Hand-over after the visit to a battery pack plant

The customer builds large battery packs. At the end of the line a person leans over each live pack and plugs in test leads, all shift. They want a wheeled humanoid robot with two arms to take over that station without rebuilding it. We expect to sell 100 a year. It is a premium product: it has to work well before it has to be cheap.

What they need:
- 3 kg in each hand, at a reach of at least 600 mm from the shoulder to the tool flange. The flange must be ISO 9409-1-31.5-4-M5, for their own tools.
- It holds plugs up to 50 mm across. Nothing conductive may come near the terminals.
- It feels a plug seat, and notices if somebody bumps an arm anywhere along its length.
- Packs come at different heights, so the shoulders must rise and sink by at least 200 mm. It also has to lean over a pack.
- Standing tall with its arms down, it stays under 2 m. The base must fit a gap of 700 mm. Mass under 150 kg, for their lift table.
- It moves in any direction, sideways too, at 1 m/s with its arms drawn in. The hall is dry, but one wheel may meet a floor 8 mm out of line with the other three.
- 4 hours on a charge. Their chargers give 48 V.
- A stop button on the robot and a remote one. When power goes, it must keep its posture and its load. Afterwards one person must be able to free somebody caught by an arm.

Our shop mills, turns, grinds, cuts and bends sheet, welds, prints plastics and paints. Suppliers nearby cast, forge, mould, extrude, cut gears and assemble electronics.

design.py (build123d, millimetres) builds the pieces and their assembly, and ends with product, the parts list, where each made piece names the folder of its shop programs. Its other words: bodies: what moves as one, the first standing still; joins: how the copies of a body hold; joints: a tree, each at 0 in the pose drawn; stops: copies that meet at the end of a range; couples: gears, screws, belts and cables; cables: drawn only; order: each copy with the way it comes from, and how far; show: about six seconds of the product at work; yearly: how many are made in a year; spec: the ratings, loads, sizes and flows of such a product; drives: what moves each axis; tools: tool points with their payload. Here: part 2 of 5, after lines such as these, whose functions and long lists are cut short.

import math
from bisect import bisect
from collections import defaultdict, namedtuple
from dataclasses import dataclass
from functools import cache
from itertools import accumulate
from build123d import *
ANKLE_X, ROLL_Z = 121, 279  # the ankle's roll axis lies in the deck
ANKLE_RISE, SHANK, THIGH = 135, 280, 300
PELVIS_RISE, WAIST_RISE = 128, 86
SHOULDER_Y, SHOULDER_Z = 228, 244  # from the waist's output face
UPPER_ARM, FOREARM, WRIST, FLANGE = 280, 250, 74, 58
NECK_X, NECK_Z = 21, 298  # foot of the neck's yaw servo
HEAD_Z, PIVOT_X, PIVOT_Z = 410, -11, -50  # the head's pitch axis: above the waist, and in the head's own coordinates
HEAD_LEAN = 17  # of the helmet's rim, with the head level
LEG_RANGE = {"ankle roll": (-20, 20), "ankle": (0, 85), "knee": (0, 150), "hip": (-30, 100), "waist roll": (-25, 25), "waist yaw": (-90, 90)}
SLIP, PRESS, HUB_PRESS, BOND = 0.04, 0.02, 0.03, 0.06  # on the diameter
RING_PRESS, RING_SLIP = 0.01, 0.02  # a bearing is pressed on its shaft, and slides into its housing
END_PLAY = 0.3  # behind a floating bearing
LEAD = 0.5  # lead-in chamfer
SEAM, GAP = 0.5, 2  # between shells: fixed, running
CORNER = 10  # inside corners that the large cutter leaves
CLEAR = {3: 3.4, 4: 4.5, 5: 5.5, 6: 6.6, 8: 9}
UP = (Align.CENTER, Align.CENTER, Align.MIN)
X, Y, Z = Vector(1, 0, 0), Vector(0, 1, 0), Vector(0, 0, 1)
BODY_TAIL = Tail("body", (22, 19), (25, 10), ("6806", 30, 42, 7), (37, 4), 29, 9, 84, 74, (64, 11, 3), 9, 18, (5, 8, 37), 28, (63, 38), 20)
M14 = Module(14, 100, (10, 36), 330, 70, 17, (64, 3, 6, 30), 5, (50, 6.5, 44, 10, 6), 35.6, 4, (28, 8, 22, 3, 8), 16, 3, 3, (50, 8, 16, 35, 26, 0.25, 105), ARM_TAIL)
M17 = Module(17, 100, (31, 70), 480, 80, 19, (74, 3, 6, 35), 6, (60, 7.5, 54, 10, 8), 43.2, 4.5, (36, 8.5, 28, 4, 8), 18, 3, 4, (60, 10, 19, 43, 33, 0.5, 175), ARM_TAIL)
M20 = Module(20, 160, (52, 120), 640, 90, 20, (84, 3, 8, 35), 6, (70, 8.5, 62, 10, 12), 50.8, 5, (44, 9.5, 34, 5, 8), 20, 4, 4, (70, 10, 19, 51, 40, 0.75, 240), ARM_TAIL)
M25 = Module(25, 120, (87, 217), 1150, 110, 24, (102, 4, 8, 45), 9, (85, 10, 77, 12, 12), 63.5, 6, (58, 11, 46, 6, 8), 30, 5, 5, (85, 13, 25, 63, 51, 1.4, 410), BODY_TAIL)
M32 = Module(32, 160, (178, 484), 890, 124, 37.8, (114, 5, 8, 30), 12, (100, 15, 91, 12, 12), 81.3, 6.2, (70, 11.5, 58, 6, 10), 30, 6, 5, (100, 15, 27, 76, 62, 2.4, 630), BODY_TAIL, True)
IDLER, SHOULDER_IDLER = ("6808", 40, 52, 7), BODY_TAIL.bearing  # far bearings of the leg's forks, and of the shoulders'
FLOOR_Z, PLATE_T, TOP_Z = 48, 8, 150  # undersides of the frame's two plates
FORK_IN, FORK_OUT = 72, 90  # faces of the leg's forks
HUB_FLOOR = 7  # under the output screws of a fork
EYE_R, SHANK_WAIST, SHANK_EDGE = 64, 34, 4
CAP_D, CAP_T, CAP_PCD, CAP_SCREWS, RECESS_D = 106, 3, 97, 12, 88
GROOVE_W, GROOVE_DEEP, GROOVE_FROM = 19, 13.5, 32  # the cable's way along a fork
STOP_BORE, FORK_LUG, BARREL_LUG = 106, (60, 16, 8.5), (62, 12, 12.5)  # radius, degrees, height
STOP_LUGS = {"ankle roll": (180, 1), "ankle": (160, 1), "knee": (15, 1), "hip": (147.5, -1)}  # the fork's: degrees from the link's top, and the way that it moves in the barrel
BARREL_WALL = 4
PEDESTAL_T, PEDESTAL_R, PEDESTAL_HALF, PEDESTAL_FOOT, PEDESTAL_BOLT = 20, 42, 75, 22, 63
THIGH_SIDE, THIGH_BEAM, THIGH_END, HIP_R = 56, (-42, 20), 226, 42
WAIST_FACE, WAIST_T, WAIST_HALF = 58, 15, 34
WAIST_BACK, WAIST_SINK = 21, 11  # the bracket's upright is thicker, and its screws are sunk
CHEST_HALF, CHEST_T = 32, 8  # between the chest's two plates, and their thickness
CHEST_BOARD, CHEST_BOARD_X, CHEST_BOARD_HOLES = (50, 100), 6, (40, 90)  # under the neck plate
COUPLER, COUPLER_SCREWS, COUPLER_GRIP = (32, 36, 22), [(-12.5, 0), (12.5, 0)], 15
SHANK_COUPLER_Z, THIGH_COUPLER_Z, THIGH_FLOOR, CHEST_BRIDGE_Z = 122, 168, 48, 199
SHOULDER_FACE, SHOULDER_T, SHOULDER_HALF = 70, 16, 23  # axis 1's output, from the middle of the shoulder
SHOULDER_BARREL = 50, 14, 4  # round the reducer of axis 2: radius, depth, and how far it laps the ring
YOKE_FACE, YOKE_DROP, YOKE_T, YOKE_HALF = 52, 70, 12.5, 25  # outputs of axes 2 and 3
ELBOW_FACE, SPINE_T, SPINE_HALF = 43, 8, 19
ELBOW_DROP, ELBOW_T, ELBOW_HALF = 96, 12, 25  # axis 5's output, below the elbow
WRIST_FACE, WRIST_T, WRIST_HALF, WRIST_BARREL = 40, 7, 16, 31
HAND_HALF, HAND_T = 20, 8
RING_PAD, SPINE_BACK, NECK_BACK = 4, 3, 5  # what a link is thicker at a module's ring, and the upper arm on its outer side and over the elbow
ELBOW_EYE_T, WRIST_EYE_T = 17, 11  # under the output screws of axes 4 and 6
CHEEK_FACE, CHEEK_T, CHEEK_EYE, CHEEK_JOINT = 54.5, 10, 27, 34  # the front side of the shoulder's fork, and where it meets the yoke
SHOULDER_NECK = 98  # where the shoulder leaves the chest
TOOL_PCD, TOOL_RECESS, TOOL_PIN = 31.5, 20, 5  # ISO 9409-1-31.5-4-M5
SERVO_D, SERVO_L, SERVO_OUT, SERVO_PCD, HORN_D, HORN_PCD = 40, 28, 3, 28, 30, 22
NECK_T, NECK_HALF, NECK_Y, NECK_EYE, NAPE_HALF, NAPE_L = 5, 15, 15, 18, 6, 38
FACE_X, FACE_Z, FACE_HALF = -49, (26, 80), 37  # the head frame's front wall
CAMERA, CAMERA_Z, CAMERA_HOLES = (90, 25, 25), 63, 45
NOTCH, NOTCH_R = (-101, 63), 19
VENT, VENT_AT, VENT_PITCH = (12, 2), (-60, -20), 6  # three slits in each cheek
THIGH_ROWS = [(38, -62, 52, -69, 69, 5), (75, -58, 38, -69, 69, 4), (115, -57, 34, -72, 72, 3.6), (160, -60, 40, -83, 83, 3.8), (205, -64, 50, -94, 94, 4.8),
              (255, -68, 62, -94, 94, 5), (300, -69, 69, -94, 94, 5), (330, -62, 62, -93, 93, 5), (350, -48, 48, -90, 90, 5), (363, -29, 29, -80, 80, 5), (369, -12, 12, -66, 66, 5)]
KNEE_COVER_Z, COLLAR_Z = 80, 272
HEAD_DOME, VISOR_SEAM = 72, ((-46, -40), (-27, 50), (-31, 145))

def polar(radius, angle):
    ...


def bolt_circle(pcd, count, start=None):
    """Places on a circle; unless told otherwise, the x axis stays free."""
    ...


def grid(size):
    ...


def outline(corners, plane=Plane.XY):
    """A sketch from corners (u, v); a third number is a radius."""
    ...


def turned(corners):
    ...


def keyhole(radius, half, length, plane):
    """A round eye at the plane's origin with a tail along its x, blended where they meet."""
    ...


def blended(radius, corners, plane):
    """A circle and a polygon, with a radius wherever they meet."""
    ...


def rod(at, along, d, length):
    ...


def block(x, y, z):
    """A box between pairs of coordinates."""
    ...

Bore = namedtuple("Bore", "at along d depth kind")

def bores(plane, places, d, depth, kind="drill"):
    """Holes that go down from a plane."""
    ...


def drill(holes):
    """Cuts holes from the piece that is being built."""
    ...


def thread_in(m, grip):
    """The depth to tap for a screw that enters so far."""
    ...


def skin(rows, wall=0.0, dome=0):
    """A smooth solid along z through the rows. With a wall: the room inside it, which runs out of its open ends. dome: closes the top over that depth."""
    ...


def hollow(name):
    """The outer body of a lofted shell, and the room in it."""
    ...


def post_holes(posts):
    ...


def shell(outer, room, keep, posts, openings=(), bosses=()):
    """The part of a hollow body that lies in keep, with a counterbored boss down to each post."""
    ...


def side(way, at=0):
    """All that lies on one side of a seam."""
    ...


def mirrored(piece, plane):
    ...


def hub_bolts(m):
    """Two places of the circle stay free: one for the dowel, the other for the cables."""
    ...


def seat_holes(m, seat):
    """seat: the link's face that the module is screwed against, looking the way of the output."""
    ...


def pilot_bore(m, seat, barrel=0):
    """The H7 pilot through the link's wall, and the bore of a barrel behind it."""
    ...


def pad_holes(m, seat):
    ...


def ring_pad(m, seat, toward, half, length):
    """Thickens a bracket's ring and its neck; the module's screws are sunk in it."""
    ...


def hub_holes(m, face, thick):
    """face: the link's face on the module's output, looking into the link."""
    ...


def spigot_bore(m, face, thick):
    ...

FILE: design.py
def seat_at(m, face):
    """A module's seat, from its output face."""
    return face.offset(-m.face)


def barrel_r(m):
    return m.od / 2 + (3 if m is M14 else BARREL_WALL)


# ================================================================ links
def face_at(origin, way, x_dir=Z):
    return Plane(origin, x_dir=x_dir, z_dir=way)


# Output faces, in the coordinates of the link that holds the module, and of the one that it turns
LEG_FACE = face_at((0, -FORK_IN, 0), -Y)
ANKLE_ROLL_FACE = face_at((-FORK_IN, 0, 0), -X)
WAIST_ROLL_FACE = face_at((WAIST_FACE, 0, 0), X)
DOWN_FACE = face_at((0, 0, 0), -Z, X)
AXIS_1_FACE = face_at((0, SHOULDER_FACE, 0), -Y, X)
AXIS_2_FACE = face_at((YOKE_FACE, 0, 0), X)
AXIS_3_FACE = face_at((0, 0, -YOKE_DROP), Z, X)
AXIS_4_FACE = face_at((0, -ELBOW_FACE, 0), -Y, X)
AXIS_5_FACE = face_at((0, 0, -ELBOW_DROP), Z, Y)
AXIS_6_FACE = face_at((0, -WRIST_FACE, 0), -Y)
AXIS_7_FACE = face_at((WRIST_FACE, 0, 0), X)


def raised(plane, height):
    return Plane(plane.origin + Z * height, x_dir=plane.x_dir, z_dir=plane.z_dir)


def cable_slot(face, at, length, width, depth):
    """A slot down from a face, along its x."""
    with BuildPart() as slot:
        with BuildSketch(face):
            with Locations(at):
                SlotOverall(length, width)
        extrude(amount=-depth)
    return slot.part


def lugs(plane, angles, radius, span):
    """Pieces of a ring round a leg joint's output."""
    with BuildSketch(plane) as sketch:
        for angle in angles:
            Polygon((0, 0), polar(2 * radius, angle - span / 2), polar(2 * radius, angle + span / 2), align=None)
        Circle(radius, mode=Mode.INTERSECT)
        Circle(STOP_BORE / 2, mode=Mode.SUBTRACT)
    return sketch.sketch


def fork_lug(joint, face):
    return lugs(face.offset(-FORK_LUG[2]), STOP_LUGS[joint][:1], *FORK_LUG[:2])


def barrel_lugs(joint, plane, radius=BARREL_LUG[0]):
    (angle, way), (low, high), beyond = STOP_LUGS[joint], LEG_RANGE[joint], (FORK_LUG[1] + BARREL_LUG[1]) / 2
    return lugs(plane, (angle + way * (low - beyond), angle + way * (high + beyond)), radius, BARREL_LUG[1])


def cross_outline(m, seat, other, other_seat, other_barrel):
    """A cross housing seen along one of its modules: that module's barrel, and a column as wide as the other's is long."""
    across = seat.y_dir.dot(other_seat.z_dir)
    ends = [across * other_seat.origin.dot(other_seat.z_dir) + across * v for v in (other.wall, -other_barrel)]
    rise = other_seat.origin.Z - seat.origin.Z
    with BuildSketch(seat) as sketch:
        Circle(barrel_r(m))
        with Locations((rise, sum(ends) / 2)):
            Rectangle(2 * abs(rise), abs(ends[0] - ends[1]))
        fillet([v for v in vertices() if abs(math.hypot(v.X, v.Y) - barrel_r(m)) < 0.01 and v.X * rise > 0 and min(abs(v.Y - e) for e in ends) < 0.01], CORNER)
    return sketch.sketch


def cross_holes(first, second):
    return seat_holes(*first[:2]) + seat_holes(*second[:2])


def cross_housing(first, second, stopped=()):
    """Two barrels at right angles, one above the other. Each is (module, seat, depth of its bore); stopped names the joints of those that have end stops."""
    with BuildPart() as housing:
        extrude(cross_outline(*first[:2], *second), amount=200, both=True)
        extrude(cross_outline(*second[:2], *first), amount=200, both=True, mode=Mode.INTERSECT)
        for joint, (m, seat, _) in zip(stopped, (first, second)):
            extrude(barrel_lugs(joint, seat.offset(m.wall)), amount=BARREL_LUG[2])
        add([pilot_bore(*first), pilot_bore(*second)], mode=Mode.SUBTRACT)
        drill(cross_holes(first, second))
    return housing.part


ANKLE_BARRELS = (M32, seat_at(M32, ANKLE_ROLL_FACE), 72), (M32, seat_at(M32, raised(LEG_FACE, ANKLE_RISE)), 72)
PELVIS_BARRELS = (M32, seat_at(M32, LEG_FACE), 72), (M25, seat_at(M25, raised(WAIST_ROLL_FACE, PELVIS_RISE)), 62)
WRIST_BORE = WRIST_FACE - M14.face + WRIST_BARREL
WRIST_BARRELS = (M14, seat_at(M14, AXIS_6_FACE), WRIST_BORE), (M14, seat_at(M14, raised(AXIS_7_FACE, -WRIST)), WRIST_BORE)


def make_ankle_housing():
    return cross_housing(*ANKLE_BARRELS, ("ankle roll", "ankle"))


def make_pelvis_housing():
    return cross_housing(*PELVIS_BARRELS, ("hip",))


def make_wrist_housing():
    with BuildPart() as housing:
        add(cross_housing(*WRIST_BARRELS))
        add(cable_slot(face_at((0, WRIST_BARREL, -WRIST / 2), Y, X), (-WRIST_BARREL + 2, 0), 30, 22, 17), mode=Mode.SUBTRACT)  # from one barrel to the other
    return housing.part


# ---------------------------------------------------------------- forks of the leg
def fork_face(plane, driven):
    """The inner face of a fork's driven or idle side."""
    return plane if driven else Plane(plane.origin - plane.z_dir * 2 * FORK_IN, x_dir=plane.x_dir, z_dir=-plane.z_dir)


def fork_eye(face, driven, thick, recess, cap=False):
    """What is cut from an eye: the spigot's bore or the bearing's seat, a recess for screws and cable, a rebate for the cap."""
    r, width = (IDLER[2] + RING_SLIP) / 2, IDLER[3] + END_PLAY
    inner = [(M32.spigot / 2 + LEAD, 0), (M32.spigot / 2, LEAD), (M32.spigot / 2, HUB_FLOOR)] if driven else [(r + LEAD, 0), (r, LEAD), (r, width), (r - 1.5, width), (r - 1.5, width + 2)]
    outer = [(recess / 2, thick - CAP_T), (CAP_D / 2 + 0.3, thick - CAP_T), (CAP_D / 2 + 0.3, thick)] if cap else [(recess / 2, thick)]
    return turned([(0, 0), *inner, (recess / 2, inner[-1][1]), *outer, (0, thick)]).moved(face.location)


def pedestal_holes(driven):
    foot = Plane(((-1 if driven else 1) * (FORK_IN + PEDESTAL_T / 2), 0, TOP_Z + PLATE_T + PEDESTAL_FOOT - ROLL_Z))
    return bores(foot, [(0, -PEDESTAL_BOLT), (0, PEDESTAL_BOLT)], CLEAR[8], PEDESTAL_FOOT) + (hub_holes(M32, ANKLE_ROLL_FACE, HUB_FLOOR) if driven else [])


def make_pedestal(driven):
    """One of the two uprights that the ankle rolls between."""
    face, low = fork_face(ANKLE_ROLL_FACE, driven), TOP_Z + PLATE_T - ROLL_Z
    with BuildPart() as pedestal:
        with BuildSketch(face):
            Circle(PEDESTAL_R)
            add(outline([(0, PEDESTAL_R), (low + PEDESTAL_FOOT, PEDESTAL_R, CORNER), (low + PEDESTAL_FOOT, PEDESTAL_HALF, 3), (low, PEDESTAL_HALF),
                         (low, -PEDESTAL_HALF), (low + PEDESTAL_FOOT, -PEDESTAL_HALF, 3), (low + PEDESTAL_FOOT, -PEDESTAL_R, CORNER), (0, -PEDESTAL_R)]))
        extrude(amount=PEDESTAL_T)
        if driven:
            extrude(fork_lug("ankle roll", face), amount=FORK_LUG[2])
        add(fork_eye(face, driven, PEDESTAL_T, 72), mode=Mode.SUBTRACT)
        drill(pedestal_holes(driven))
    return pedestal.part


def shank_outline(inset=0):
    """Two eyes and a waist, in the x-z plane."""
    sweep = ((SHANK / 2) ** 2 + SHANK_WAIST ** 2 - EYE_R ** 2) / (2 * (EYE_R - SHANK_WAIST))
    angle = math.degrees(math.atan2(SHANK / 2, SHANK_WAIST + sweep))
    x, z = polar(EYE_R - inset, angle)
    with BuildSketch(Plane.XZ) as sketch:
        with BuildLine():
            ThreePointArc((-x, z), (0, inset - EYE_R), (x, z))
            ThreePointArc((x, z), (SHANK_WAIST - inset, SHANK / 2), (x, SHANK - z))
            ThreePointArc((x, SHANK - z), (0, SHANK + EYE_R - inset), (-x, SHANK - z))
            ThreePointArc((-x, SHANK - z), (inset - SHANK_WAIST, SHANK / 2), (-x, z))
        make_face()
    return sketch.sketch


SHANK_WALLS = ([(-70, 72), (-18, 72, 6), (-18, 208, 6), (-70, 208)], [(18, 72, 6), (70, 72), (70, 110), (18, 162, 4)])  # the rear one is cut back for the thigh
SHANK_BOLTS, SHANK_DOWELS = [(-28, 86), (-28, 194), (28, 86), (26, 132)], [(-26, 140), (27, 109)]
THIGH_BOLTS, THIGH_DOWELS = [(x, z) for x in (THIGH_BEAM[0] + 7, THIGH_BEAM[1] - 7) for z in (85, 180)], [(THIGH_BEAM[0] + 7, 130), (THIGH_BEAM[1] - 7, 110)]
HALF_SCREW, HALF_GRIP = 50, 12


def split_holes(bolts, dowels, left, outside):
    """Screws go from the right half of a link into the left; dowels are pressed into the left."""
    if left:
        return ([Bore(Vector(x, 0, z), -Y, 6, thread_in(6, HALF_GRIP), "blind tap") for x, z in bolts] + [Bore(Vector(x, 0, z), -Y, 6 - PRESS, 10, "blind ream") for x, z in dowels])
    seat = HALF_SCREW - HALF_GRIP
    return ([Bore(Vector(x, outside, z), -Y, 11, outside - seat, "sink") for x, z in bolts] + [Bore(Vector(x, 0, z), Y, CLEAR[6], seat, "drill") for x, z in bolts]
            + [Bore(Vector(x, 0, z), Y, 6.03, 12, "blind ream") for x, z in dowels])


def cable_groove(z0, z1):
    return cable_slot(face_at((0, -FORK_IN, 0), Y), ((z0 + z1) / 2, 0), z1 - z0, GROOVE_W, GROOVE_DEEP)


SHANK_FACES = face_at((0, -FORK_IN, 0), -Y), face_at((0, -FORK_IN, SHANK), -Y, -Z)
HIP_FACE = face_at((0, -FORK_IN, THIGH), -Y, -Z)
SHANK_COUPLER = face_at((0, -FORK_IN, SHANK_COUPLER_Z), Y, -X)
THIGH_COUPLER = face_at((sum(THIGH_BEAM) / 2, -THIGH_FLOOR, THIGH_COUPLER_Z), Y, -X)


def shank_holes(left):
    holes = split_holes(SHANK_BOLTS, SHANK_DOWELS, left, FORK_OUT)
    for face in SHANK_FACES:
        holes += bores(fork_face(face, left).offset(FORK_OUT - FORK_IN - CAP_T), bolt_circle(CAP_PCD, CAP_SCREWS), 3, thread_in(3, 5), "blind tap")
        holes += hub_holes(M32, face, HUB_FLOOR) if left else []
    return holes + (bores(SHANK_COUPLER, COUPLER_SCREWS, 3, thread_in(3, 5), "blind tap") if left else [])


def make_shank(left):
    """A side plate with its half of the front and rear walls."""
    out = -Y if left else Y
    with BuildPart() as shank:
        extrude(shank_outline().moved(Location(out * FORK_IN)), amount=FORK_OUT - FORK_IN, dir=out)
        fillet(faces().sort_by(Axis((0, 0, 0), out))[-1].edges(), SHANK_EDGE)
        for wall in SHANK_WALLS:
            extrude(shank_outline().faces()[0].intersect(outline(wall, Plane.XZ).faces()[0]).faces(), amount=FORK_IN, dir=out)
        add([fork_eye(fork_face(face, left), left, FORK_OUT - FORK_IN, RECESS_D, cap=True) for face in SHANK_FACES], mode=Mode.SUBTRACT)
        if left:
            for joint, z in (("ankle", 0), ("knee", SHANK)):
                extrude(fork_lug(joint, raised(LEG_FACE, z)), amount=FORK_LUG[2])
            add(cable_groove(GROOVE_FROM, SHANK - GROOVE_FROM), mode=Mode.SUBTRACT)
        drill(shank_holes(left))
    return shank.part


def leg_cap_holes():
    return bores(Plane.XY.offset(CAP_T), bolt_circle(CAP_PCD, CAP_SCREWS), 3, CAP_T, "countersink")


def make_leg_cap():
    with BuildPart() as cap:
        Cylinder(CAP_D / 2, CAP_T, align=UP)
        drill(leg_cap_holes())
    return cap.part


KNEE_SEAT = seat_at(M32, LEG_FACE)
THIGH_RISER, THIGH_RIB, THIGH_CHEEK = 204, 14, 16


def thigh_posts(left):
    """Two for the thigh's cover, and one for the knee's."""
    out = -Y if left else Y
    return [*((Vector(x, 0, 224) + out * (FORK_IN + THIGH_CHEEK), out, 0) for x in (-28, 14)), (Vector(-16, 0, 72) + out * THIGH_SIDE, out, THIGH_SIDE - THIGH_FLOOR)]


def thigh_pegs(left):
    """One steadies the thigh's cover; the other keeps the knee's from turning on its screw."""
    out = -Y if left else Y
    return [Bore(Vector(x, 0, z) + out * THIGH_SIDE, -out, 4, 5, "sink") for x, z in ((-10, 120), (-34, 68))]


def thigh_holes(left):
    holes = split_holes(THIGH_BOLTS, THIGH_DOWELS, left, THIGH_SIDE) + post_holes(thigh_posts(left)) + thigh_pegs(left)
    return holes + (seat_holes(M32, KNEE_SEAT) + hub_holes(M32, HIP_FACE, HUB_FLOOR) + bores(THIGH_COUPLER, COUPLER_SCREWS, 3, THIGH_SIDE - THIGH_FLOOR, "tap") if left else [])


def make_thigh(left):  # only the knee's barrel shows
    """Half of the knee's barrel and of a box beam, and one side of the hip's fork."""
    out, (front, rear), r = -Y if left else Y, THIGH_BEAM, barrel_r(M32)
    inner = (front + THIGH_RIB, rear - THIGH_RIB)
    with BuildPart() as thigh:
        with BuildSketch(Plane.XZ) as beam:
            Circle(r)
            Polygon((front, 0), (rear, 0), (rear, THIGH_END), (front, THIGH_END), align=None)
            fillet([v for v in vertices() if 10 < v.Y < r], CORNER)
        extrude(beam.sketch, amount=THIGH_SIDE, dir=out)
        add(rod((0, 0, 0), out, 2 * r, FORK_IN - GAP))
        add(block(THIGH_BEAM, (0, out.Y * FORK_IN), (THIGH_RISER, THIGH_END)))
        with BuildSketch(Plane.XZ.offset(-out.Y * FORK_IN)) as cheek:
            with Locations((0, THIGH)):
                Circle(HIP_R)
            Polygon((front, THIGH_RISER), (rear, THIGH_RISER), (rear, THIGH), (front, THIGH), align=None)
            fillet([v for v in vertices() if abs(v.X - rear) < 0.01 and THIGH_END < v.Y < THIGH], CORNER)
        extrude(cheek.sketch, amount=THIGH_CHEEK, dir=out)
        add(block(inner, (0, out.Y * THIGH_FLOOR), (0, THIGH_END)), mode=Mode.SUBTRACT)
        add(fork_eye(fork_face(HIP_FACE, left), left, THIGH_CHEEK, 76), mode=Mode.SUBTRACT)
        if left:
            with BuildSketch(KNEE_SEAT.offset(M32.wall)) as pocket:
                Circle(r - 2)
                add(barrel_lugs("knee", Plane.XY, r), mode=Mode.SUBTRACT)
                fillet([v for v in vertices() if math.hypot(v.X, v.Y) > BARREL_LUG[0] and abs(v.Y) > 1], 3.5)
            extrude(pocket.sketch, amount=BARREL_LUG[2], mode=Mode.SUBTRACT)
            extrude(fork_lug("hip", raised(LEG_FACE, THIGH)), amount=FORK_LUG[2])
            add(pilot_bore(M32, KNEE_SEAT, -KNEE_SEAT.origin.Y), mode=Mode.SUBTRACT)
            add(cable_groove(THIGH_END + 2, THIGH - 28), mode=Mode.SUBTRACT)
        else:
            add([rod((0, 0, 0), Y, M32.od + 0.5, FORK_IN), cable_slot(face_at((0, FORK_IN, 0), Y), (76, 0), 48, BODY_TAIL.window + 2, FORK_IN - 47)], mode=Mode.SUBTRACT)
        drill(thigh_holes(left))
    return thigh.part


# ---------------------------------------------------------------- angle brackets: two eyes on faces at right angles
Eye = namedtuple("Eye", "face thick radius")  # the leg lies from face to face.offset(thick)


def angle_bracket(first, second, half, inner=0, outer=0):
    """Each eye has a tail of that half width toward the other; inner and outer are the radii of the corner."""
    a, b = first.face, second.face
    toward = [q.z_dir * math.copysign(1, (q.origin - p.origin).dot(q.z_dir)) for p, q in ((a, b), (b, a))]
    spans = [sorted((e.face.origin + e.face.z_dir * t).dot(way) for t in (0, e.thick)) for e, way in ((second, toward[0]), (first, toward[1]))]
    (u0, u1), (v0, v1) = spans
    u, v = a.origin.dot(toward[0]) - first.radius - 1, b.origin.dot(toward[1]) - second.radius - 1
    corners = [(u, v0), (u0, v0, *[inner] * bool(inner)), (u0, v), (u1, v), (u1, v1, *[outer] * bool(outer)), (u, v1)]
    with BuildPart() as bracket:
        extrude(outline(corners, Plane((0, 0, 0), x_dir=toward[0], z_dir=toward[0].cross(toward[1]))), amount=100, both=True)
        for eye, other, way in ((first, second, toward[0]), (second, first, toward[1])):
            depth = (v0, v1) if eye is first else (u0, u1)
            normal = toward[1] if eye is first else toward[0]
            plane = Plane(eye.face.origin - normal * (eye.face.origin.dot(normal) - depth[0] + inner), x_dir=way, z_dir=normal)
            with BuildSketch(plane) as waste:
                Rectangle(800, 800)
                add(keyhole(eye.radius, half, 400, Plane.XY), mode=Mode.SUBTRACT)
            extrude(waste.sketch, amount=eye.thick + inner, mode=Mode.SUBTRACT)
    return bracket.part


def ring_eye(m, face):
    return Eye(seat_at(m, face), m.wall, m.od / 2 + 1.5)


WAIST_YAW_FACE, WAIST_WAY = raised(DOWN_FACE, WAIST_RISE), 63


def waist_posts(out):
    return [(Vector(WAIST_FACE + WAIST_T / 2, 0, 24) + out * WAIST_HALF, out, 0), (Vector(20, 0, WAIST_RISE - WAIST_T / 2) + out * WAIST_HALF, out, 0)]


def waist_holes():
    sinks = bores(WAIST_ROLL_FACE.offset(WAIST_BACK), hub_bolts(M25), WAIST_SINK, WAIST_BACK - WAIST_T, "sink")
    return hub_holes(M25, WAIST_ROLL_FACE, WAIST_BACK) + sinks + hub_holes(M25, WAIST_YAW_FACE, WAIST_T) + post_holes(waist_posts(Y) + waist_posts(-Y))


def make_waist_bracket():
    with BuildPart() as bracket:
        add(angle_bracket(Eye(WAIST_ROLL_FACE, WAIST_BACK, WAIST_HALF), Eye(WAIST_YAW_FACE, WAIST_T, WAIST_HALF), WAIST_HALF, CORNER, 6))
        add([spigot_bore(M25, WAIST_ROLL_FACE, WAIST_BACK), spigot_bore(M25, WAIST_YAW_FACE, WAIST_T)], mode=Mode.SUBTRACT)
        add(cable_slot(face_at((WAIST_FACE + WAIST_BACK, 0, WAIST_WAY), X, Y), (0, 0), 24, 14, WAIST_BACK + CORNER), mode=Mode.SUBTRACT)
        drill(waist_holes())
    return bracket.part


def chest_face(out):
    return face_at(out * (SHOULDER_Y - SHOULDER_FACE) + Z * SHOULDER_Z, out, X)


# ---------------------------------------------------------------- chest
# A box of flat plates: front and back plate are screwed and dowelled to the ears of the waist plate and the feet of the shoulder plates; the neck plate ties their tops.
CHEST_SEAT, SHOULDER_SEAT = seat_at(M25, DOWN_FACE), seat_at(M20, chest_face(-Y))
CHEST_IN = SHOULDER_Y - SHOULDER_FACE - M20.face  # inner face of the shoulder plates
EAR_Y, EAR_TOP, FOOT_Y, FOOT_Z = (50, 76), 43, (111, 141), (182, 198.5)
TONGUE_HALF, TIE_HALF, TIE_Z = 46, 14, NECK_Z - CHEST_T / 2
# In each half of a chest plate: y, z, and the screw's thread and length
EAR_SCREWS, FOOT_SCREWS, TONGUE_SCREWS = ([(60, 27.5), (70, 37)], 6, 20), ([(116.5, 190), (135.5, 190)], 5, 20), ([(36, TIE_Z)], 4, 16)
EAR_DOWEL, FOOT_DOWEL, CHEST_PIN = (70.5, 26), (126, 190), 4
TIE_SCREWS, NECK_WAY = (-8, 8), (-24.5, 0)


def chest_side(ahead):
    """The face that a chest plate lies on."""
    return face_at(ahead * CHEST_HALF, ahead, Z.cross(ahead))


def both_sides(places):
    return [(way * y, z) for y, z in places for way in (-1, 1)]


def edge_holes(fixing, dowel=None):
    """What both chest plates are screwed to."""
    places, m, length = fixing
    holes = [hole for ahead in (X, -X) for hole in bores(chest_side(ahead), both_sides(places), m, thread_in(m, length - CHEST_T), "blind tap")]
    return holes + [hole for ahead in (X, -X) if dowel for hole in bores(chest_side(ahead), both_sides([dowel]), CHEST_PIN - PRESS, 7, "blind ream")]


def chest_posts(ahead, out):
    """The top one of the left back shell takes a blow on the stop button."""
    return [(ahead * (CHEST_HALF + CHEST_T) + out * y + Z * z, ahead, CHEST_T) for y, z in ((66, 56), (82, 138), (80, 182), (37, SHOULDER_Z + 8))]


def collar_posts(out):
    return [(out * y + Z * NECK_Z, Z, CHEST_T) for y in (62, 92)]


def waist_plate_holes():
    return seat_holes(M25, CHEST_SEAT) + edge_holes(EAR_SCREWS, EAR_DOWEL)


def make_waist_plate():
    """The chest plates stand on its ledges."""
    with BuildPart() as plate:
        with BuildSketch(CHEST_SEAT):
            Circle(M25.od / 2 + 1.5)
            Rectangle(2 * (CHEST_HALF + CHEST_T), 2 * EAR_Y[1])
            fillet([v for v in vertices() if abs(v.Y) < EAR_Y[1] - 1 and abs(v.Y) > 1], CORNER)
        extrude(amount=M25.wall)
        with BuildSketch(Plane.XY.offset(M25.face)):
            with GridLocations(0, sum(EAR_Y), 1, 2):
                Rectangle(2 * CHEST_HALF, EAR_Y[1] - EAR_Y[0])
            Circle(M25.od / 2 + 1, mode=Mode.SUBTRACT)
        extrude(amount=EAR_TOP - M25.face)
        add(pilot_bore(M25, CHEST_SEAT), mode=Mode.SUBTRACT)
        drill(waist_plate_holes())
    return plate.part


def chest_plate_sketch():
    """It straddles the waist's module. The window in its tongue gives a hand room at the chest board's fuses."""
    half = [(EAR_Y[0] - 14, 126, 12), (EAR_Y[0] - 14, 90, 12), (EAR_Y[0], 60, 12), (EAR_Y[0], M25.face), (EAR_Y[1], M25.face), (EAR_Y[1], EAR_TOP + 2, 12), (FOOT_Y[1], FOOT_Z[0] - 6, 12), (FOOT_Y[1], FOOT_Z[1], 3),
            (TONGUE_HALF, FOOT_Z[1] + 12, 12), (TONGUE_HALF, NECK_Z, 3)]
    with BuildSketch() as plate:
        add(outline(half + [(-y, *rest) for y, *rest in half[::-1]]))
        with Locations((0, SHOULDER_Z + 4)):
            RectangleRounded(56, 68, 10, mode=Mode.SUBTRACT)
        with Locations([(y, 166) for y in (-44, 0, 44)]):
            Circle(18, mode=Mode.SUBTRACT)
    return plate.sketch


def chest_plate_holes():
    top = Plane.XY.offset(CHEST_T)
    holes = [hole for places, m, _ in (EAR_SCREWS, FOOT_SCREWS, TONGUE_SCREWS) for hole in bores(top, both_sides(places), CLEAR[m], CHEST_T)]
    for places, m in ((COUPLER_SCREWS, 3), (unit_lugs("Tilt sensor"), 4)):
        holes += bores(top, [(x, CHEST_BRIDGE_Z + y) for x, y in places], m, CHEST_T, "tap")
    return holes + bores(top, both_sides([EAR_DOWEL, FOOT_DOWEL]), CHEST_PIN + 0.03, CHEST_T, "ream") + bores(top, both_sides([(at.Y, at.Z) for at, _, _ in chest_posts(X, Y)]), 3, CHEST_T, "tap")


def make_chest_plate():
    with BuildPart() as plate:
        extrude(chest_plate_sketch(), amount=CHEST_T)
        drill(chest_plate_holes())
    return plate.part


def shoulder_plate_holes():
    ties = [Bore(Vector(x, -CHEST_IN - M20.wall, TIE_Z), Y, CLEAR[4], M20.wall, "drill") for x in TIE_SCREWS]
    return seat_holes(M20, SHOULDER_SEAT) + ties + [hole for hole in edge_holes(FOOT_SCREWS, FOOT_DOWEL) if hole.at.Y < 0]


def make_shoulder_plate():
    """Drawn at the left shoulder."""
    low, top = FOOT_Z[0] + 8 - SHOULDER_Z, NECK_Z - SHOULDER_Z
    with BuildPart() as plate:
        extrude(blended(M20.od / 2 + 1.5, [(-CHEST_HALF, low), (CHEST_HALF, low), (CHEST_HALF, 0), (TIE_HALF, 0), (TIE_HALF, top), (-TIE_HALF, top), (-TIE_HALF, 0), (-CHEST_HALF, 0)], SHOULDER_SEAT), amount=M20.wall)
        add(block((-CHEST_HALF, CHEST_HALF), (-FOOT_Y[0], -FOOT_Y[1]), FOOT_Z))
        add(pilot_bore(M20, SHOULDER_SEAT), mode=Mode.SUBTRACT)
        drill(shoulder_plate_holes())
    return plate.part

def neck_plate_holes():
    holes = bores(Plane((NECK_X, 0, NECK_Z)), bolt_circle(SERVO_PCD, 3, 60), CLEAR[3], CHEST_T) + bores(Plane((CHEST_BOARD_X, 0, NECK_Z)), grid(CHEST_BOARD_HOLES), 3, CHEST_T, "tap")
    holes += bores(Plane.XY.offset(NECK_Z), [NECK_WAY], 10, CHEST_T) + post_holes(collar_posts(Y) + collar_posts(-Y)) + edge_holes(TONGUE_SCREWS)
    return holes + [Bore(Vector(x, 0, TIE_Z) + out * CHEST_IN, -out, 4, thread_in(4, 8), "blind tap") for x in TIE_SCREWS for out in (Y, -Y)]


def neck_plate_sketch():
    half = [(TIE_HALF, -CHEST_IN), (CHEST_HALF, -TONGUE_HALF - 8), (CHEST_HALF, TONGUE_HALF + 8), (TIE_HALF, CHEST_IN)]
    return outline(half + [(-x, -y) for x, y in half])


def make_neck_plate():
    with BuildPart() as plate:
        extrude(neck_plate_sketch().moved(Location((0, 0, NECK_Z - CHEST_T))), amount=CHEST_T)
        drill(neck_plate_holes())
    return plate.part


# ---------------------------------------------------------------- arm; left and right share every link but the upper arm's
AXIS_2_SEAT, AXIS_3_SEAT, AXIS_4_SEAT, AXIS_5_SEAT = seat_at(M20, AXIS_2_FACE), seat_at(M17, AXIS_3_FACE), seat_at(M17, AXIS_4_FACE), seat_at(M14, AXIS_5_FACE)


def shoulder_posts(up):
    return [(Vector(22, SHOULDER_FACE - 8, 0) + up * SHOULDER_HALF, up, 0)]


def shoulder_holes():
    return hub_holes(M20, AXIS_1_FACE, SHOULDER_T) + pad_holes(M20, AXIS_2_SEAT) + seat_holes(M20, AXIS_2_SEAT) + post_holes(shoulder_posts(Z) + shoulder_posts(-Z))


def make_shoulder_bracket():
    """A short barrel ties its ring to its eye."""
    radius, depth, lap = SHOULDER_BARREL
    with BuildPart() as bracket:
        add(angle_bracket(Eye(AXIS_1_FACE, SHOULDER_T, SHOULDER_HALF), ring_eye(M20, AXIS_2_FACE), SHOULDER_HALF, outer=2))
        add(ring_pad(M20, AXIS_2_SEAT, Y, 12, SHOULDER_FACE - 4))
        extrude(keyhole(radius, SHOULDER_HALF, SHOULDER_FACE, face_at(AXIS_2_SEAT.offset(-depth).origin, X, Y)), amount=depth + lap)
        add([spigot_bore(M20, AXIS_1_FACE, SHOULDER_T), pilot_bore(M20, AXIS_2_SEAT, depth)], mode=Mode.SUBTRACT)
        drill(shoulder_holes())
    return bracket.part


YOKE_WAY, YOKE_SINK = (-52, 20, 11), 4.5  # middle, length and width of the cable's slot; the foot's screws are sunk, to clear the shoulder
FORK_BEND = 18, 31  # radii of the fork's corners
YOKE_FOOT = [(-CHEEK_JOINT, 33), (-24, 42, 12), (24, 42, 12), (47, YOKE_HALF, 12), (YOKE_FACE + YOKE_T, YOKE_HALF)]  # half of it, from below
YOKE_POSTS = {way: [(Vector(way * (face + thick), y, -32), X * way, thick) for y in (-14, 14)] for way, face, thick in ((1, YOKE_FACE, YOKE_T), (-1, CHEEK_FACE, CHEEK_T))}
CHEEK_SIDE, CHEEK_SPLIT = face_at((-CHEEK_FACE, 0, 0), -X), face_at((-CHEEK_JOINT, 0, YOKE_T / 2 - YOKE_DROP), -X, Y)
CHEEK_BOLTS, CHEEK_DOWELS, CHEEK_SCREW, CHEEK_GRIP = [(y, 0) for y in (-11.5, 0, 11.5)], [(y, 0) for y in (-21, 21)], 16, 6


def yoke_holes():
    sinks = bores(AXIS_3_FACE.offset(YOKE_T), hub_bolts(M17), 7.5, YOKE_SINK, "sink")
    split = bores(CHEEK_SPLIT, CHEEK_BOLTS, 5, thread_in(5, CHEEK_SCREW - CHEEK_GRIP), "blind tap") + bores(CHEEK_SPLIT, CHEEK_DOWELS, 4 - PRESS, 7, "blind ream")
    return hub_holes(M20, AXIS_2_FACE, YOKE_T) + hub_holes(M17, AXIS_3_FACE, YOKE_T) + sinks + split + post_holes(YOKE_POSTS[1])


def fork_profile(inside, outside):
    """A side of the shoulder's fork, and its foot as far as the joint between the two; seen along y."""
    low, high = -YOKE_DROP, YOKE_T - YOKE_DROP
    return outline([(-CHEEK_JOINT, high), (inside, high, FORK_BEND[0]), (inside, YOKE_DROP), (outside, YOKE_DROP), (outside, low, min(FORK_BEND[1], abs(outside + CHEEK_JOINT) - 1)), (-CHEEK_JOINT, low)], Plane.XZ)


def make_shoulder_yoke():
    """The driven side of the shoulder's fork, and its foot."""
    middle, length, width = YOKE_WAY
    with BuildPart() as yoke:
        extrude(fork_profile(YOKE_FACE, YOKE_FACE + YOKE_T), amount=YOKE_DROP, both=True)
        extrude(outline(YOKE_FOOT + [(x, -y, *radius) for x, y, *radius in YOKE_FOOT[::-1]]), amount=YOKE_DROP, both=True, mode=Mode.INTERSECT)
        with BuildSketch(AXIS_2_FACE):
            Rectangle(2 * YOKE_DROP, 2 * YOKE_DROP, align=(Align.MIN, Align.CENTER))
            Circle(YOKE_HALF, mode=Mode.SUBTRACT)
        extrude(amount=YOKE_T, mode=Mode.SUBTRACT)
        add([spigot_bore(M20, AXIS_2_FACE, YOKE_T), spigot_bore(M17, AXIS_3_FACE, YOKE_T), cable_slot(AXIS_2_FACE.offset(YOKE_T), (middle, 0), length, width, YOKE_FACE + YOKE_T - 6)], mode=Mode.SUBTRACT)
        drill(yoke_holes())
    return yoke.part


def cheek_holes():
    inside = face_at(CHEEK_SPLIT.origin, X, Y)
    return bores(inside, CHEEK_BOLTS, CLEAR[5], CHEEK_GRIP) + bores(inside, CHEEK_DOWELS, 4.03, 6.5, "blind ream") + post_holes(YOKE_POSTS[-1])


def make_yoke_cheek():
    """The idle side of the shoulder's fork. It goes on over its bearing, whose outer ring floats in it."""
    r, width = (SHOULDER_IDLER[2] + RING_SLIP) / 2, SHOULDER_IDLER[3] + END_PLAY
    with BuildPart() as cheek:
        extrude(fork_profile(-CHEEK_FACE, -CHEEK_FACE - CHEEK_T), amount=CHEEK_EYE, both=True)
        extrude(keyhole(CHEEK_EYE, YOKE_HALF, YOKE_DROP, face_at((0, 0, 0), -X, -Z)), amount=CHEEK_FACE + CHEEK_T, mode=Mode.INTERSECT)
        add(turned([(0, 0), (r + LEAD, 0), (r, LEAD), (r, width), (r - 1.5, width), (r - 1.5, CHEEK_T), (0, CHEEK_T)]).moved(CHEEK_SIDE.location), mode=Mode.SUBTRACT)
        with BuildSketch(CHEEK_SPLIT.offset(CHEEK_GRIP)):  # notches for the screws' heads
            with Locations([(y, 5) for y, _ in CHEEK_BOLTS]):
                SlotCenterToCenter(10, 9, rotation=90)
        extrude(amount=CHEEK_FACE, mode=Mode.SUBTRACT)
        drill(cheek_holes())
    return cheek.part


ELBOW_HUB = face_at((0, -ELBOW_FACE, -UPPER_ARM), -Y)
SPINE_OUT = ELBOW_FACE + SPINE_T
PANEL_POSTS = [(Vector(x, -SPINE_OUT, z), -Y, 0) for x, z in ((28, -124), (6, -172))]
WALL_Y = 8  # the inner edge of the upper arm's rear wall
OUTER_ARM_POSTS, INNER_ARM_POSTS = [(Vector(x, -SPINE_OUT, z), -Y, 0) for x, z in ((36.5, -209), (-12, -96))], [(Vector(38, WALL_Y, -200), Y, 0)]
ARM_RING_POST = Vector(*polar(M17.od / 2 + 1.5, 60), AXIS_3_SEAT.origin.Z + 5), Vector(*polar(1, 60)), 0
ELBOW_CAP_POSTS = [(Vector(x, -SPINE_OUT - NECK_BACK, z - UPPER_ARM), -Y, 0) for x, z in bolt_circle(70, 4)]


def other_hand(v):
    return Vector(-v.X, v.Y, v.Z)


def flipped(posts):
    return [(other_hand(at), other_hand(way), through) for at, way, through in posts]


# The upper arm fills what the shells, the module and the folded forearm leave free. Its layers, seen from the outer side:
ARM_SEAT, ARM_FLOOR, ARM_ROOM, ARM_HEEL, ARM_CORNER = AXIS_3_SEAT.origin.Z, -188, M17.od / 2 + 0.5, 31.5, 7.5  # the module's pocket
ARM_TOP, ARM_FRONT, ELBOW_EYE_R, ELBOW_PAD = ARM_SEAT + M17.wall + RING_PAD, -SPINE_HALF, 38.5, (38, 58, 10)
SPINE_FRONT = [(ARM_FRONT + 2, -190, 60), (ARM_FRONT, -170, 60), (ARM_FRONT, ARM_TOP)]
SPINE = [(22, ARM_TOP), (33, -100, 40), (39, -135, 80), (41, -222, 20), (28, -243, CORNER), (28, -UPPER_ARM), (ARM_FRONT + 2, -UPPER_ARM), *SPINE_FRONT]
SPINE_OUTER = [(-11, -182, 4), (31, -182, 4), (31, -228, 20), (26, -236, CORNER), (26, -UPPER_ARM), (-11, -UPPER_ARM)]
ELBOW_NECK = [(0, -190, 4), (26, -190, 4), (26, -UPPER_ARM), (0, -UPPER_ARM)]
ELBOW_BLOCK, BLOCK_FRONT = [(46, -215, 80), (44, -241), (35, -241), (-10, ARM_FLOOR, 10)], 15  # under the module, behind the folded forearm and the cable
HEEL = [(36, ARM_TOP), (43, -100, 40), (46, -130, 80), *ELBOW_BLOCK, (ARM_FRONT + 2, ARM_FLOOR), (ARM_FRONT, -170), SPINE_FRONT[-1]]
BACK_WALL = [(44.5, ARM_TOP), (46, -100, 80), *ELBOW_BLOCK, (BLOCK_FRONT, ARM_TOP)]
ARM_WAY = 80, 30, 8  # the cable's slot: above the elbow, length, width


def upper_arm_holes(left):
    taps = post_holes(PANEL_POSTS + OUTER_ARM_POSTS + INNER_ARM_POSTS + ELBOW_CAP_POSTS + [ARM_RING_POST])
    holes = pad_holes(M17, AXIS_3_SEAT) + seat_holes(M17, AXIS_3_SEAT) + hub_holes(M17, ELBOW_HUB, ELBOW_EYE_T) + taps
    return holes if left else [hole._replace(at=other_hand(hole.at), along=other_hand(hole.along)) for hole in holes]


def module_pocket():
    """The room under the upper arm's ring, as it is milled from the inner side and from the front."""
    with BuildPart() as pocket:
        for floor, wall in ((ARM_ROOM, ARM_HEEL), (ARM_HEEL, ARM_ROOM)):
            extrude(outline([(-UPPER_ARM, ARM_SEAT), (wall, ARM_SEAT, ARM_CORNER), (wall, ARM_FLOOR, ARM_CORNER), (-UPPER_ARM, ARM_FLOOR)], Plane.XZ.offset(floor)), amount=-UPPER_ARM)
        mirror(about=Plane((0, 0, 0), z_dir=X + Y))
        add(block((-UPPER_ARM, BLOCK_FRONT), (-ARM_ROOM, UPPER_ARM), (ARM_SEAT, -UPPER_ARM)))
    return pocket.part


@cache
def make_upper_arm(left):
    """A deep angle round the module, closed at its top by the ring and at its bottom by a block over the elbow."""
    if not left:
        return mirrored(make_upper_arm(True), Plane.YZ)
    eye, (middle, length, width) = face_at(ELBOW_HUB.origin, -Y, X), ARM_WAY
    with BuildPart() as link:
        for corners, thick in ((SPINE, SPINE_T), (SPINE_OUTER, SPINE_T + SPINE_BACK), (ELBOW_NECK, SPINE_T + NECK_BACK)):
            extrude(blended(ELBOW_EYE_R, [(x, z + UPPER_ARM, *radius) for x, z, *radius in corners], eye), amount=thick)
        with BuildSketch(eye):
            with Locations((0, (ELBOW_PAD[1] - ELBOW_PAD[0]) / 4)):
                RectangleRounded(*ELBOW_PAD)
        extrude(amount=ELBOW_EYE_T)
        extrude(outline(HEEL, Plane.XZ.offset(ELBOW_FACE)), amount=ELBOW_FACE - ARM_HEEL, dir=Y)
        extrude(outline(BACK_WALL, Plane.XZ.offset(ARM_HEEL)), amount=WALL_Y + ARM_HEEL, dir=Y)
        add(module_pocket(), mode=Mode.SUBTRACT)
        ring = [(ARM_FRONT, 0), (ARM_FRONT, -ELBOW_FACE), (HEEL[0][0], -ELBOW_FACE), (HEEL[0][0], -ARM_HEEL), (BACK_WALL[0][0], -ARM_HEEL), (BACK_WALL[0][0], WALL_Y + CORNER), (0, WALL_Y + CORNER)]
        extrude(blended(M17.od / 2 + 1.5, ring, AXIS_3_SEAT), amount=M17.wall + RING_PAD)
        add([spigot_bore(M17, ELBOW_HUB, ELBOW_EYE_T), pilot_bore(M17, AXIS_3_SEAT), rod(AXIS_3_SEAT.offset(M17.wall).origin, Z, M17.pilot, RING_PAD)], mode=Mode.SUBTRACT)
        add([cable_slot(ELBOW_HUB.offset(ELBOW_EYE_T), (middle, 0), length, width, ELBOW_EYE_T + 3), cable_slot(ELBOW_HUB.offset(ELBOW_EYE_T), (middle / 2, 0), middle, width, ELBOW_EYE_T - SPINE_T)], mode=Mode.SUBTRACT)
        drill(upper_arm_holes(True))
    return link.part


ELBOW_WALL, ELBOW_BACK, ELBOW_LIP = 7, -21, (-12, -30)  # its side walls; the inner face of its back; where the walls' slope begins


def elbow_posts(ahead):
    return [(ahead * ELBOW_HALF + Vector(0, y, z), ahead, 0) for y, z in ((-16, ELBOW_T / 2 - ELBOW_DROP), (-24, -60))]


def elbow_holes():
    return pad_holes(M17, AXIS_4_SEAT) + seat_holes(M17, AXIS_4_SEAT) + hub_holes(M14, AXIS_5_FACE, ELBOW_T) + post_holes(elbow_posts(X) + elbow_posts(-X))


def make_elbow_bracket():
    """A channel: two side walls tie its foot to its back, and cradle the module."""
    seat, foot, inside, toe = AXIS_4_SEAT.origin.Y, ELBOW_T - ELBOW_DROP, ELBOW_HALF - ELBOW_WALL, M14.hub[0] / 2 + 8
    with BuildPart() as bracket:
        for half, thick in ((ELBOW_HALF - RING_PAD, M17.wall), (ELBOW_HALF, M17.wall - RING_PAD)):
            extrude(keyhole(M17.od / 2 + 1.5, half, ELBOW_DROP, face_at(AXIS_4_SEAT.origin, -Y, -Z)), amount=thick)
        add(ring_pad(M17, AXIS_4_SEAT, -Z, 12, ELBOW_DROP))
        extrude(outline([(seat, ELBOW_LIP[1]), ELBOW_LIP, (toe, foot), (toe, -ELBOW_DROP), (seat, -ELBOW_DROP)], Plane.YZ), amount=ELBOW_HALF, both=True)
        extrude(outline([(-inside, 0), (-inside, foot, 5.5), (inside, foot, 5.5), (inside, 0)], Plane.XZ.offset(-ELBOW_BACK)), amount=-ELBOW_DROP, mode=Mode.SUBTRACT)
        add([rod(AXIS_4_SEAT.origin, Y, M17.od + 1, ELBOW_DROP), pilot_bore(M17, AXIS_4_SEAT), spigot_bore(M14, AXIS_5_FACE, ELBOW_T)], mode=Mode.SUBTRACT)
        drill(elbow_holes())
    return bracket.part


WRIST_HUB = face_at((0, -WRIST_FACE, -FOREARM), -Y)
FOREARM_OUT, FOREARM_SEAT, WRIST_EYE_R, WRIST_PAD = WRIST_FACE + WRIST_T, AXIS_5_SEAT.origin.Z, 28, (18, 15, 30)
FOREARM_HALF, FOREARM_Y = 20, (-42, -M14.od / 2 - 0.5, -31)  # its wide part: outer face, inner face beside the module's flange, and below it
FOREARM_WAY, FOREARM_GROOVE = (44, 22, 7), 6  # the cable's slot: above the wrist, length, width; depth of its groove
STRAP_Y, STRAP_T, STRAP_HALF, STRAP_EYE = M14.od / 2 + 0.5, 3, 10, 13  # the brace's strap along the inner side
BRACE_Z, BRACE_HALF, BRACE_WAY = (-209, -191), 17, 8  # its block between module and wrist, and the cable's slot in that
RING_MID = FOREARM_SEAT + (M14.wall + RING_PAD) / 2
BRACE_BOLTS, STRAP_BOLTS = [(x, sum(BRACE_Z) / 2 + z) for x, z in grid((21, 9))], [(x, RING_MID) for x in (-9, 9)]
BRACE_SCREW, BRACE_GRIP = 20, 11
ARMOUR_POSTS = [(Vector(0, -FOREARM_OUT, z), -Y, 0) for z in (-125, -165)]
CUFF_POSTS = [(Vector(0, -FOREARM_OUT, -FOREARM - 24), -Y, WRIST_T)]
RING_POST = Vector(0, STRAP_Y, RING_MID), Y, 0
BRACE_POSTS = [(Vector(x, STRAP_Y + STRAP_T, sum(BRACE_Z) / 2), Y, 0) for x in (-10, 10)]


def along_y(y, places, way, d, depth, kind="drill"):
    return [Bore(Vector(x, y, z), way, d, depth, kind) for x, z in places]


def forearm_holes():
    heads = FOREARM_Y[2] - BRACE_GRIP
    brace = along_y(-FOREARM_OUT, BRACE_BOLTS, Y, 7.5, FOREARM_OUT + heads, "sink") + along_y(heads, BRACE_BOLTS, Y, CLEAR[4], BRACE_GRIP) + along_y(STRAP_Y, STRAP_BOLTS, -Y, 3, thread_in(3, 5), "blind tap")
    return pad_holes(M14, AXIS_5_SEAT) + seat_holes(M14, AXIS_5_SEAT) + hub_holes(M14, WRIST_HUB, WRIST_EYE_T) + brace + post_holes(ARMOUR_POSTS + CUFF_POSTS + [RING_POST])


def make_forearm():
    """It thickens in steps, as the module and the wrist leave room. The brace closes it to a frame."""
    wide, (middle, length, width), top = (-FOREARM_HALF, FOREARM_HALF), FOREARM_WAY, FOREARM_SEAT + M14.wall + RING_PAD
    with BuildPart() as link:
        for half, thick in ((WRIST_HALF, WRIST_T), (FOREARM_HALF, -FOREARM_Y[0] - WRIST_FACE)):
            extrude(keyhole(WRIST_EYE_R, half, FOREARM + top, WRIST_HUB), amount=thick)
        extrude(keyhole(*WRIST_PAD, WRIST_HUB), amount=WRIST_EYE_T)
        with BuildSketch(face_at(AXIS_5_SEAT.origin, Z, -Y)):
            add(keyhole(M14.od / 2 + 1.5, FOREARM_HALF, WRIST_FACE, Plane.XY))
            Polygon(polar(M14.od / 2 + 1.5, 145), (-STRAP_Y, STRAP_EYE), (-STRAP_Y, -STRAP_EYE), polar(M14.od / 2 + 1.5, -145), align=None)  # the strap's seat
            split(bisect_by=Plane.YZ.offset(-STRAP_Y))
        extrude(amount=M14.wall + RING_PAD)
        add([block(wide, (-WRIST_FACE, FOREARM_Y[1]), (FOREARM_SEAT, M14.out[0] / 2 + 1.5 - FOREARM)), block(wide, FOREARM_Y[1:], (FOREARM_SEAT - 52, BRACE_Z[0]))])
        add([spigot_bore(M14, WRIST_HUB, WRIST_EYE_T), pilot_bore(M14, AXIS_5_SEAT), rod(AXIS_5_SEAT.offset(M14.wall).origin, Z, M14.pilot, RING_PAD)], mode=Mode.SUBTRACT)
        add([cable_slot(WRIST_HUB.offset(WRIST_EYE_T), (at, 0), long, width, deep) for at, long, deep in ((middle, length, WRIST_FACE), (middle / 2, middle, FOREARM_GROOVE))], mode=Mode.SUBTRACT)
        drill(forearm_holes())
    return link.part


def brace_holes():
    return (along_y(FOREARM_Y[2], BRACE_BOLTS, Y, 4, thread_in(4, BRACE_SCREW - BRACE_GRIP), "blind tap") + along_y(STRAP_Y + STRAP_T, STRAP_BOLTS, -Y, 3, STRAP_T, "countersink") + post_holes(BRACE_POSTS))


def make_forearm_brace():
    """It goes on when the module is in and its cable is laid. The strap's end is forked round the shell's boss."""
    (low, high), top, face = BRACE_Z, FOREARM_SEAT + M14.wall + RING_PAD, STRAP_Y + STRAP_T
    half = [(STRAP_EYE, top), (STRAP_EYE, -135, 20), (STRAP_HALF, -146, 20), (STRAP_HALF, -168, 20), (BRACE_HALF, high + 5, CORNER), (BRACE_HALF, low)]
    with BuildPart() as brace:
        extrude(outline([(FOREARM_Y[2], low), (face, low), (face, top), (STRAP_Y, top), (STRAP_Y, high, 5.5), (FOREARM_Y[2], high)], Plane.YZ), amount=BRACE_HALF, both=True)
        extrude(outline(half + [(-x, *rest) for x, *rest in half[::-1]], Plane.XZ), amount=face, both=True, mode=Mode.INTERSECT)
        add([cable_slot(face_at((0, FOREARM_Y[2], high), Z, Y), (0, 0), 2 * (BRACE_WAY - FOREARM_Y[2]), BRACE_WAY, high - low), cable_slot(face_at((0, face, top), Y), (0, 0), 2 * (top - RING_MID) + 10, 10, STRAP_T)], mode=Mode.SUBTRACT)
        drill(brace_holes())
    return brace.part


TOOL_FACE, HAND_WAY = face_at((0, 0, -FLANGE), Z, X), -43.5
HAND_POSTS = {1: [(Vector(WRIST_FACE + WRIST_T, y, -24), X, WRIST_T) for y in (-12, 12)], -1: [(Vector(-HAND_HALF, 0, HAND_T / 2 - FLANGE), -X, 0)]}


def hand_holes():
    top = TOOL_FACE.offset(HAND_T)
    return (hub_holes(M14, AXIS_7_FACE, WRIST_T) + post_holes(HAND_POSTS[1] + HAND_POSTS[-1]) + bores(top, bolt_circle(TOOL_PCD, 4), 5, HAND_T, "tap")
            + bores(top, [(TOOL_PCD / 2, 0)], TOOL_PIN + 0.03, HAND_T, "ream"))


def make_hand_bracket():
    """Its end is the tool flange, ISO 9409-1-31.5-4-M5."""
    with BuildPart() as bracket:
        add(angle_bracket(Eye(AXIS_7_FACE, WRIST_T, HAND_HALF), Eye(TOOL_FACE, HAND_T, HAND_HALF), HAND_HALF, 21, 22))
        add([spigot_bore(M14, AXIS_7_FACE, WRIST_T), rod(TOOL_FACE.origin, Z, TOOL_RECESS, HAND_T), rod((TOOL_PCD / 2, 0, HAND_WAY), X, 12, WRIST_FACE)], mode=Mode.SUBTRACT)
        drill(hand_holes())
    return bracket.part


# ---------------------------------------------------------------- neck
HORN_Z = NECK_Z + SERVO_L + SERVO_OUT
NECK_FOOT = face_at((0, 0, HORN_Z), Z, X)
NECK_SEAT = face_at((0, NECK_Y, HEAD_Z), Y, -X)
HEAD_HUB = face_at((PIVOT_X, NECK_Y - SERVO_L - SERVO_OUT, PIVOT_Z), -Y, X)


def neck_holes():
    return bores(NECK_FOOT.offset(NECK_T), bolt_circle(HORN_PCD, 3, 30), CLEAR[3], NECK_T) + bores(NECK_SEAT.offset(NECK_T), bolt_circle(SERVO_PCD, 3, 60), CLEAR[3], NECK_T)


def make_neck_bracket():
    with BuildPart() as bracket:
        extrude(keyhole(NECK_EYE, NECK_HALF, HEAD_Z - HORN_Z, face_at(NECK_SEAT.origin, Y, -Z)), amount=NECK_T)
        extrude(keyhole(NECK_HALF, NECK_HALF, NECK_Y + NECK_T, face_at(NECK_FOOT.origin, Z, Y)), amount=NECK_T)
        drill(neck_holes())
    return bracket.part


FACE_WALL = face_at((FACE_X, 0, 0), -X)
VISOR_POSTS = [(Vector(FACE_X - NECK_T, y, FACE_Z[0] + 8), -X, NECK_T) for y in (-24, 24)]
HELMET_BOLTS = [(FACE_Z[0] + 16, y) for y in (-10, 10)]


def head_frame_holes():
    front = FACE_WALL.offset(NECK_T)
    return (bores(HEAD_HUB.offset(NECK_T), bolt_circle(HORN_PCD, 3, 30), CLEAR[3], NECK_T) + post_holes(VISOR_POSTS)
            + bores(front, HELMET_BOLTS + [(CAMERA_Z, y) for y in (-CAMERA_HOLES / 2, CAMERA_HOLES / 2)], CLEAR[3], NECK_T) + bores(front, [(CAMERA_Z, 0)], 12, NECK_T))


def make_head_frame():
    """A narrow arm rises out of the collar, upright when the head is level, and carries the wall for camera and shells."""
    along, across, pivot = Vector(polar(NAPE_L, 90 - HEAD_LEAN)), Vector(polar(NAPE_HALF, -HEAD_LEAN)), Vector(PIVOT_X, PIVOT_Z)
    root, rear, front = ((v.X, v.Y) for v in (pivot + across, pivot + along * 1.3 + across, pivot + along - across))
    with BuildPart() as frame:
        with BuildSketch(Plane.XZ.offset(-HEAD_HUB.origin.Y)):
            with Locations(pivot):
                Circle(HORN_D / 2)
            add(outline([root, (*rear, CORNER), (FACE_X, FACE_Z[0] + 26, CORNER), (FACE_X, CAMERA_Z), (FACE_X - NECK_T, CAMERA_Z), (FACE_X - NECK_T, FACE_Z[0]), (*front, CORNER), tuple(pivot - across)[:2]]))
            fillet([v for v in vertices() if abs(math.dist((v.X, v.Y), (PIVOT_X, PIVOT_Z)) - HORN_D / 2) < 0.01 and v.Y > PIVOT_Z + 1], CORNER)
        extrude(amount=NECK_T)
        add(block((FACE_X - NECK_T, FACE_X), (-FACE_HALF, FACE_HALF), FACE_Z))
        drill(head_frame_holes())
    return frame.part


# ================================================================ shells
def drum(radius, start, end, edge, way, at=(0, 0, 0), wall=0, bevel=False):
    """A barrel along way with its far edge rounded or bevelled; with a wall, the room inside it."""
    r, top = radius - wall, end - wall
    rim = [(r, top - edge + 0.6 * wall, 2), (r - edge + 0.6 * wall, top, 2)] if bevel else [(r, top, edge - wall)]
    with BuildPart() as piece:
        revolve(outline([(0, start - wall), (r, start - wall), *rim, (0, top)], Plane.XZ), axis=Axis.Z)
    return piece.part.moved(Plane(at, z_dir=way).location)


SCORE, SCORE_DEEP = 1, 0.6  # a seam that is only a groove in a shell
THIGH_SEAM, POD_SEAM, HAND_RINGS, WRIST_FACET = (-48, (120, 300)), 36, (40, 46), (16, 7)  # x and z; radius; x; where it starts, and its slope in degrees


def scored(piece, *grooves):
    with BuildPart() as part:
        add(piece)
        for groove in grooves:
            add(groove, mode=Mode.SUBTRACT)
    return part.part


def ring_groove(radius, at, way):
    return Solid.make_torus(radius, SCORE_DEEP, Plane(way * at, z_dir=way))


def pegged_cover(keep, posts, opening, peg):
    with BuildPart() as cover:
        add(shell(*hollow("thigh"), side(-peg.along) & keep, posts, [opening], [rod(peg.at, -peg.along, 6, 40)]))
        add(rod(peg.at, peg.along, peg.d - 0.2, peg.depth - 1))
    return cover.part


def make_thigh_cover(left):
    fork = outline([(-90, 222), (-44, 222), (-44, THIGH_END + 2), (30, THIGH_END + 2), (90, 262), (90, 400), (-90, 400)], Plane.XZ)
    with BuildPart() as slot:
        extrude(fork, amount=FORK_IN - 1, both=True)
    seam = block((THIGH_SEAM[0] - SCORE / 2, THIGH_SEAM[0] + SCORE / 2), (-100, 100), THIGH_SEAM[1]).cut(skin(THIGH_ROWS, SCORE_DEEP))
    return scored(pegged_cover(side(Z, KNEE_COVER_Z), thigh_posts(left)[:2], slot.part, thigh_pegs(left)[0]), seam)


def make_knee_cover(left):
    return pegged_cover(side(-Z, -KNEE_COVER_Z), thigh_posts(left)[2:], rod((0, -100, 0), Y, 2 * barrel_r(M32) + 1, 200), thigh_pegs(left)[1])


def make_waist_cover(left):
    out = -Y if left else Y
    return shell(*hollow("waist"), side(out), waist_posts(out), [rod((0, -100, -PELVIS_RISE), Y, 246, 200)])


STOP_AT, STOP_PANEL = Vector(108, -16, 252), 3  # the stop button stands beside the back's seam


def make_chest_shell(front, left):
    ahead, out = -X if front else X, -Y if left else Y
    keep = block((ahead.X * SEAM / 2, ahead.X * 200), (out.Y * 200, out.Y * SEAM / 2), (-10, COLLAR_Z))
    with BuildPart() as quarter:
        add(shell(*hollow("chest"), keep, chest_posts(ahead, out), [rod(out * 100 + Z * SHOULDER_Z, out, SHOULDER_NECK + 2 * GAP, 100)]))
        if left and not front:
            add(rod(STOP_AT, -X, 27, 6))
            add([rod(STOP_AT, -X, 16.2, 10), rod(STOP_AT - X * STOP_PANEL, -X, 23, 10)], mode=Mode.SUBTRACT)
    return quarter.part


@cache
def make_collar(left):
    if not left:
        return mirrored(make_collar(True), Plane.XZ)
    return shell(*hollow("chest"), block((-200, 200), (-200, -SEAM / 2), (COLLAR_Z + SEAM, 500)), collar_posts(-Y), [rod((0, -100, SHOULDER_Z), -Y, SHOULDER_NECK + 2 * GAP, 100)])


def visor_side(front):
    """The room before or behind the seam between visor and helmet."""
    way = -1 if front else 1
    with BuildPart() as half:
        with BuildSketch(Plane.XZ):
            with BuildLine():
                seam = ThreePointArc(*[(x + way * SEAM / 2, z) for x, z in VISOR_SEAM])
                Polyline(seam @ 1, (way * 200, VISOR_SEAM[-1][1]), (way * 200, VISOR_SEAM[0][1]), seam @ 0)
            make_face()
        extrude(amount=100, both=True)
    return half.part


def make_helmet():
    """Two long bosses, braced to the back and to each other, take the screws from the head frame."""
    outer, room = hollow("head")
    places = [FACE_WALL.from_local_coords((*p, 0)) for p in HELMET_BOLTS]
    z = places[0].Z
    ribs = [Solid.extrude(outline([(FACE_X + 24, z), (90, z), (90, z + 50)], Plane.XZ.offset(-at.Y - 1)).faces()[0], -Y * 2) for at in places]
    ribs.append(block((10, 90), (places[0].Y, places[1].Y), (z - 1, z + 1)))
    with BuildPart() as helmet:
        add(shell(outer, room, visor_side(False), [], bosses=[rod(at, X, 8, 200) for at in places] + ribs))
        add([rod(at, X, 8, 40) for at in places])
        add([rod(at, X, 2.4, 12) for at in places], mode=Mode.SUBTRACT)
    return helmet.part


def make_visor():
    x, z = NOTCH
    with BuildPart() as notch:
        with BuildSketch(Plane.XZ):
            with Locations(NOTCH):
                Circle(NOTCH_R)
            Polygon((x - 20, z + 25), (x - 20, z - 44), (x - 8, z - 35), (x + 10, z - 15), (x, z + NOTCH_R - 1), align=None)
        extrude(amount=100, both=True)
    with BuildPart() as vents:
        with BuildSketch(Plane.XZ):
            with Locations(VENT_AT), GridLocations(VENT_PITCH, 0, 3, 1):
                SlotOverall(*VENT, rotation=90)
        extrude(amount=100, both=True)
    return shell(*hollow("head"), visor_side(True), VISOR_POSTS, [notch.part, vents.part])
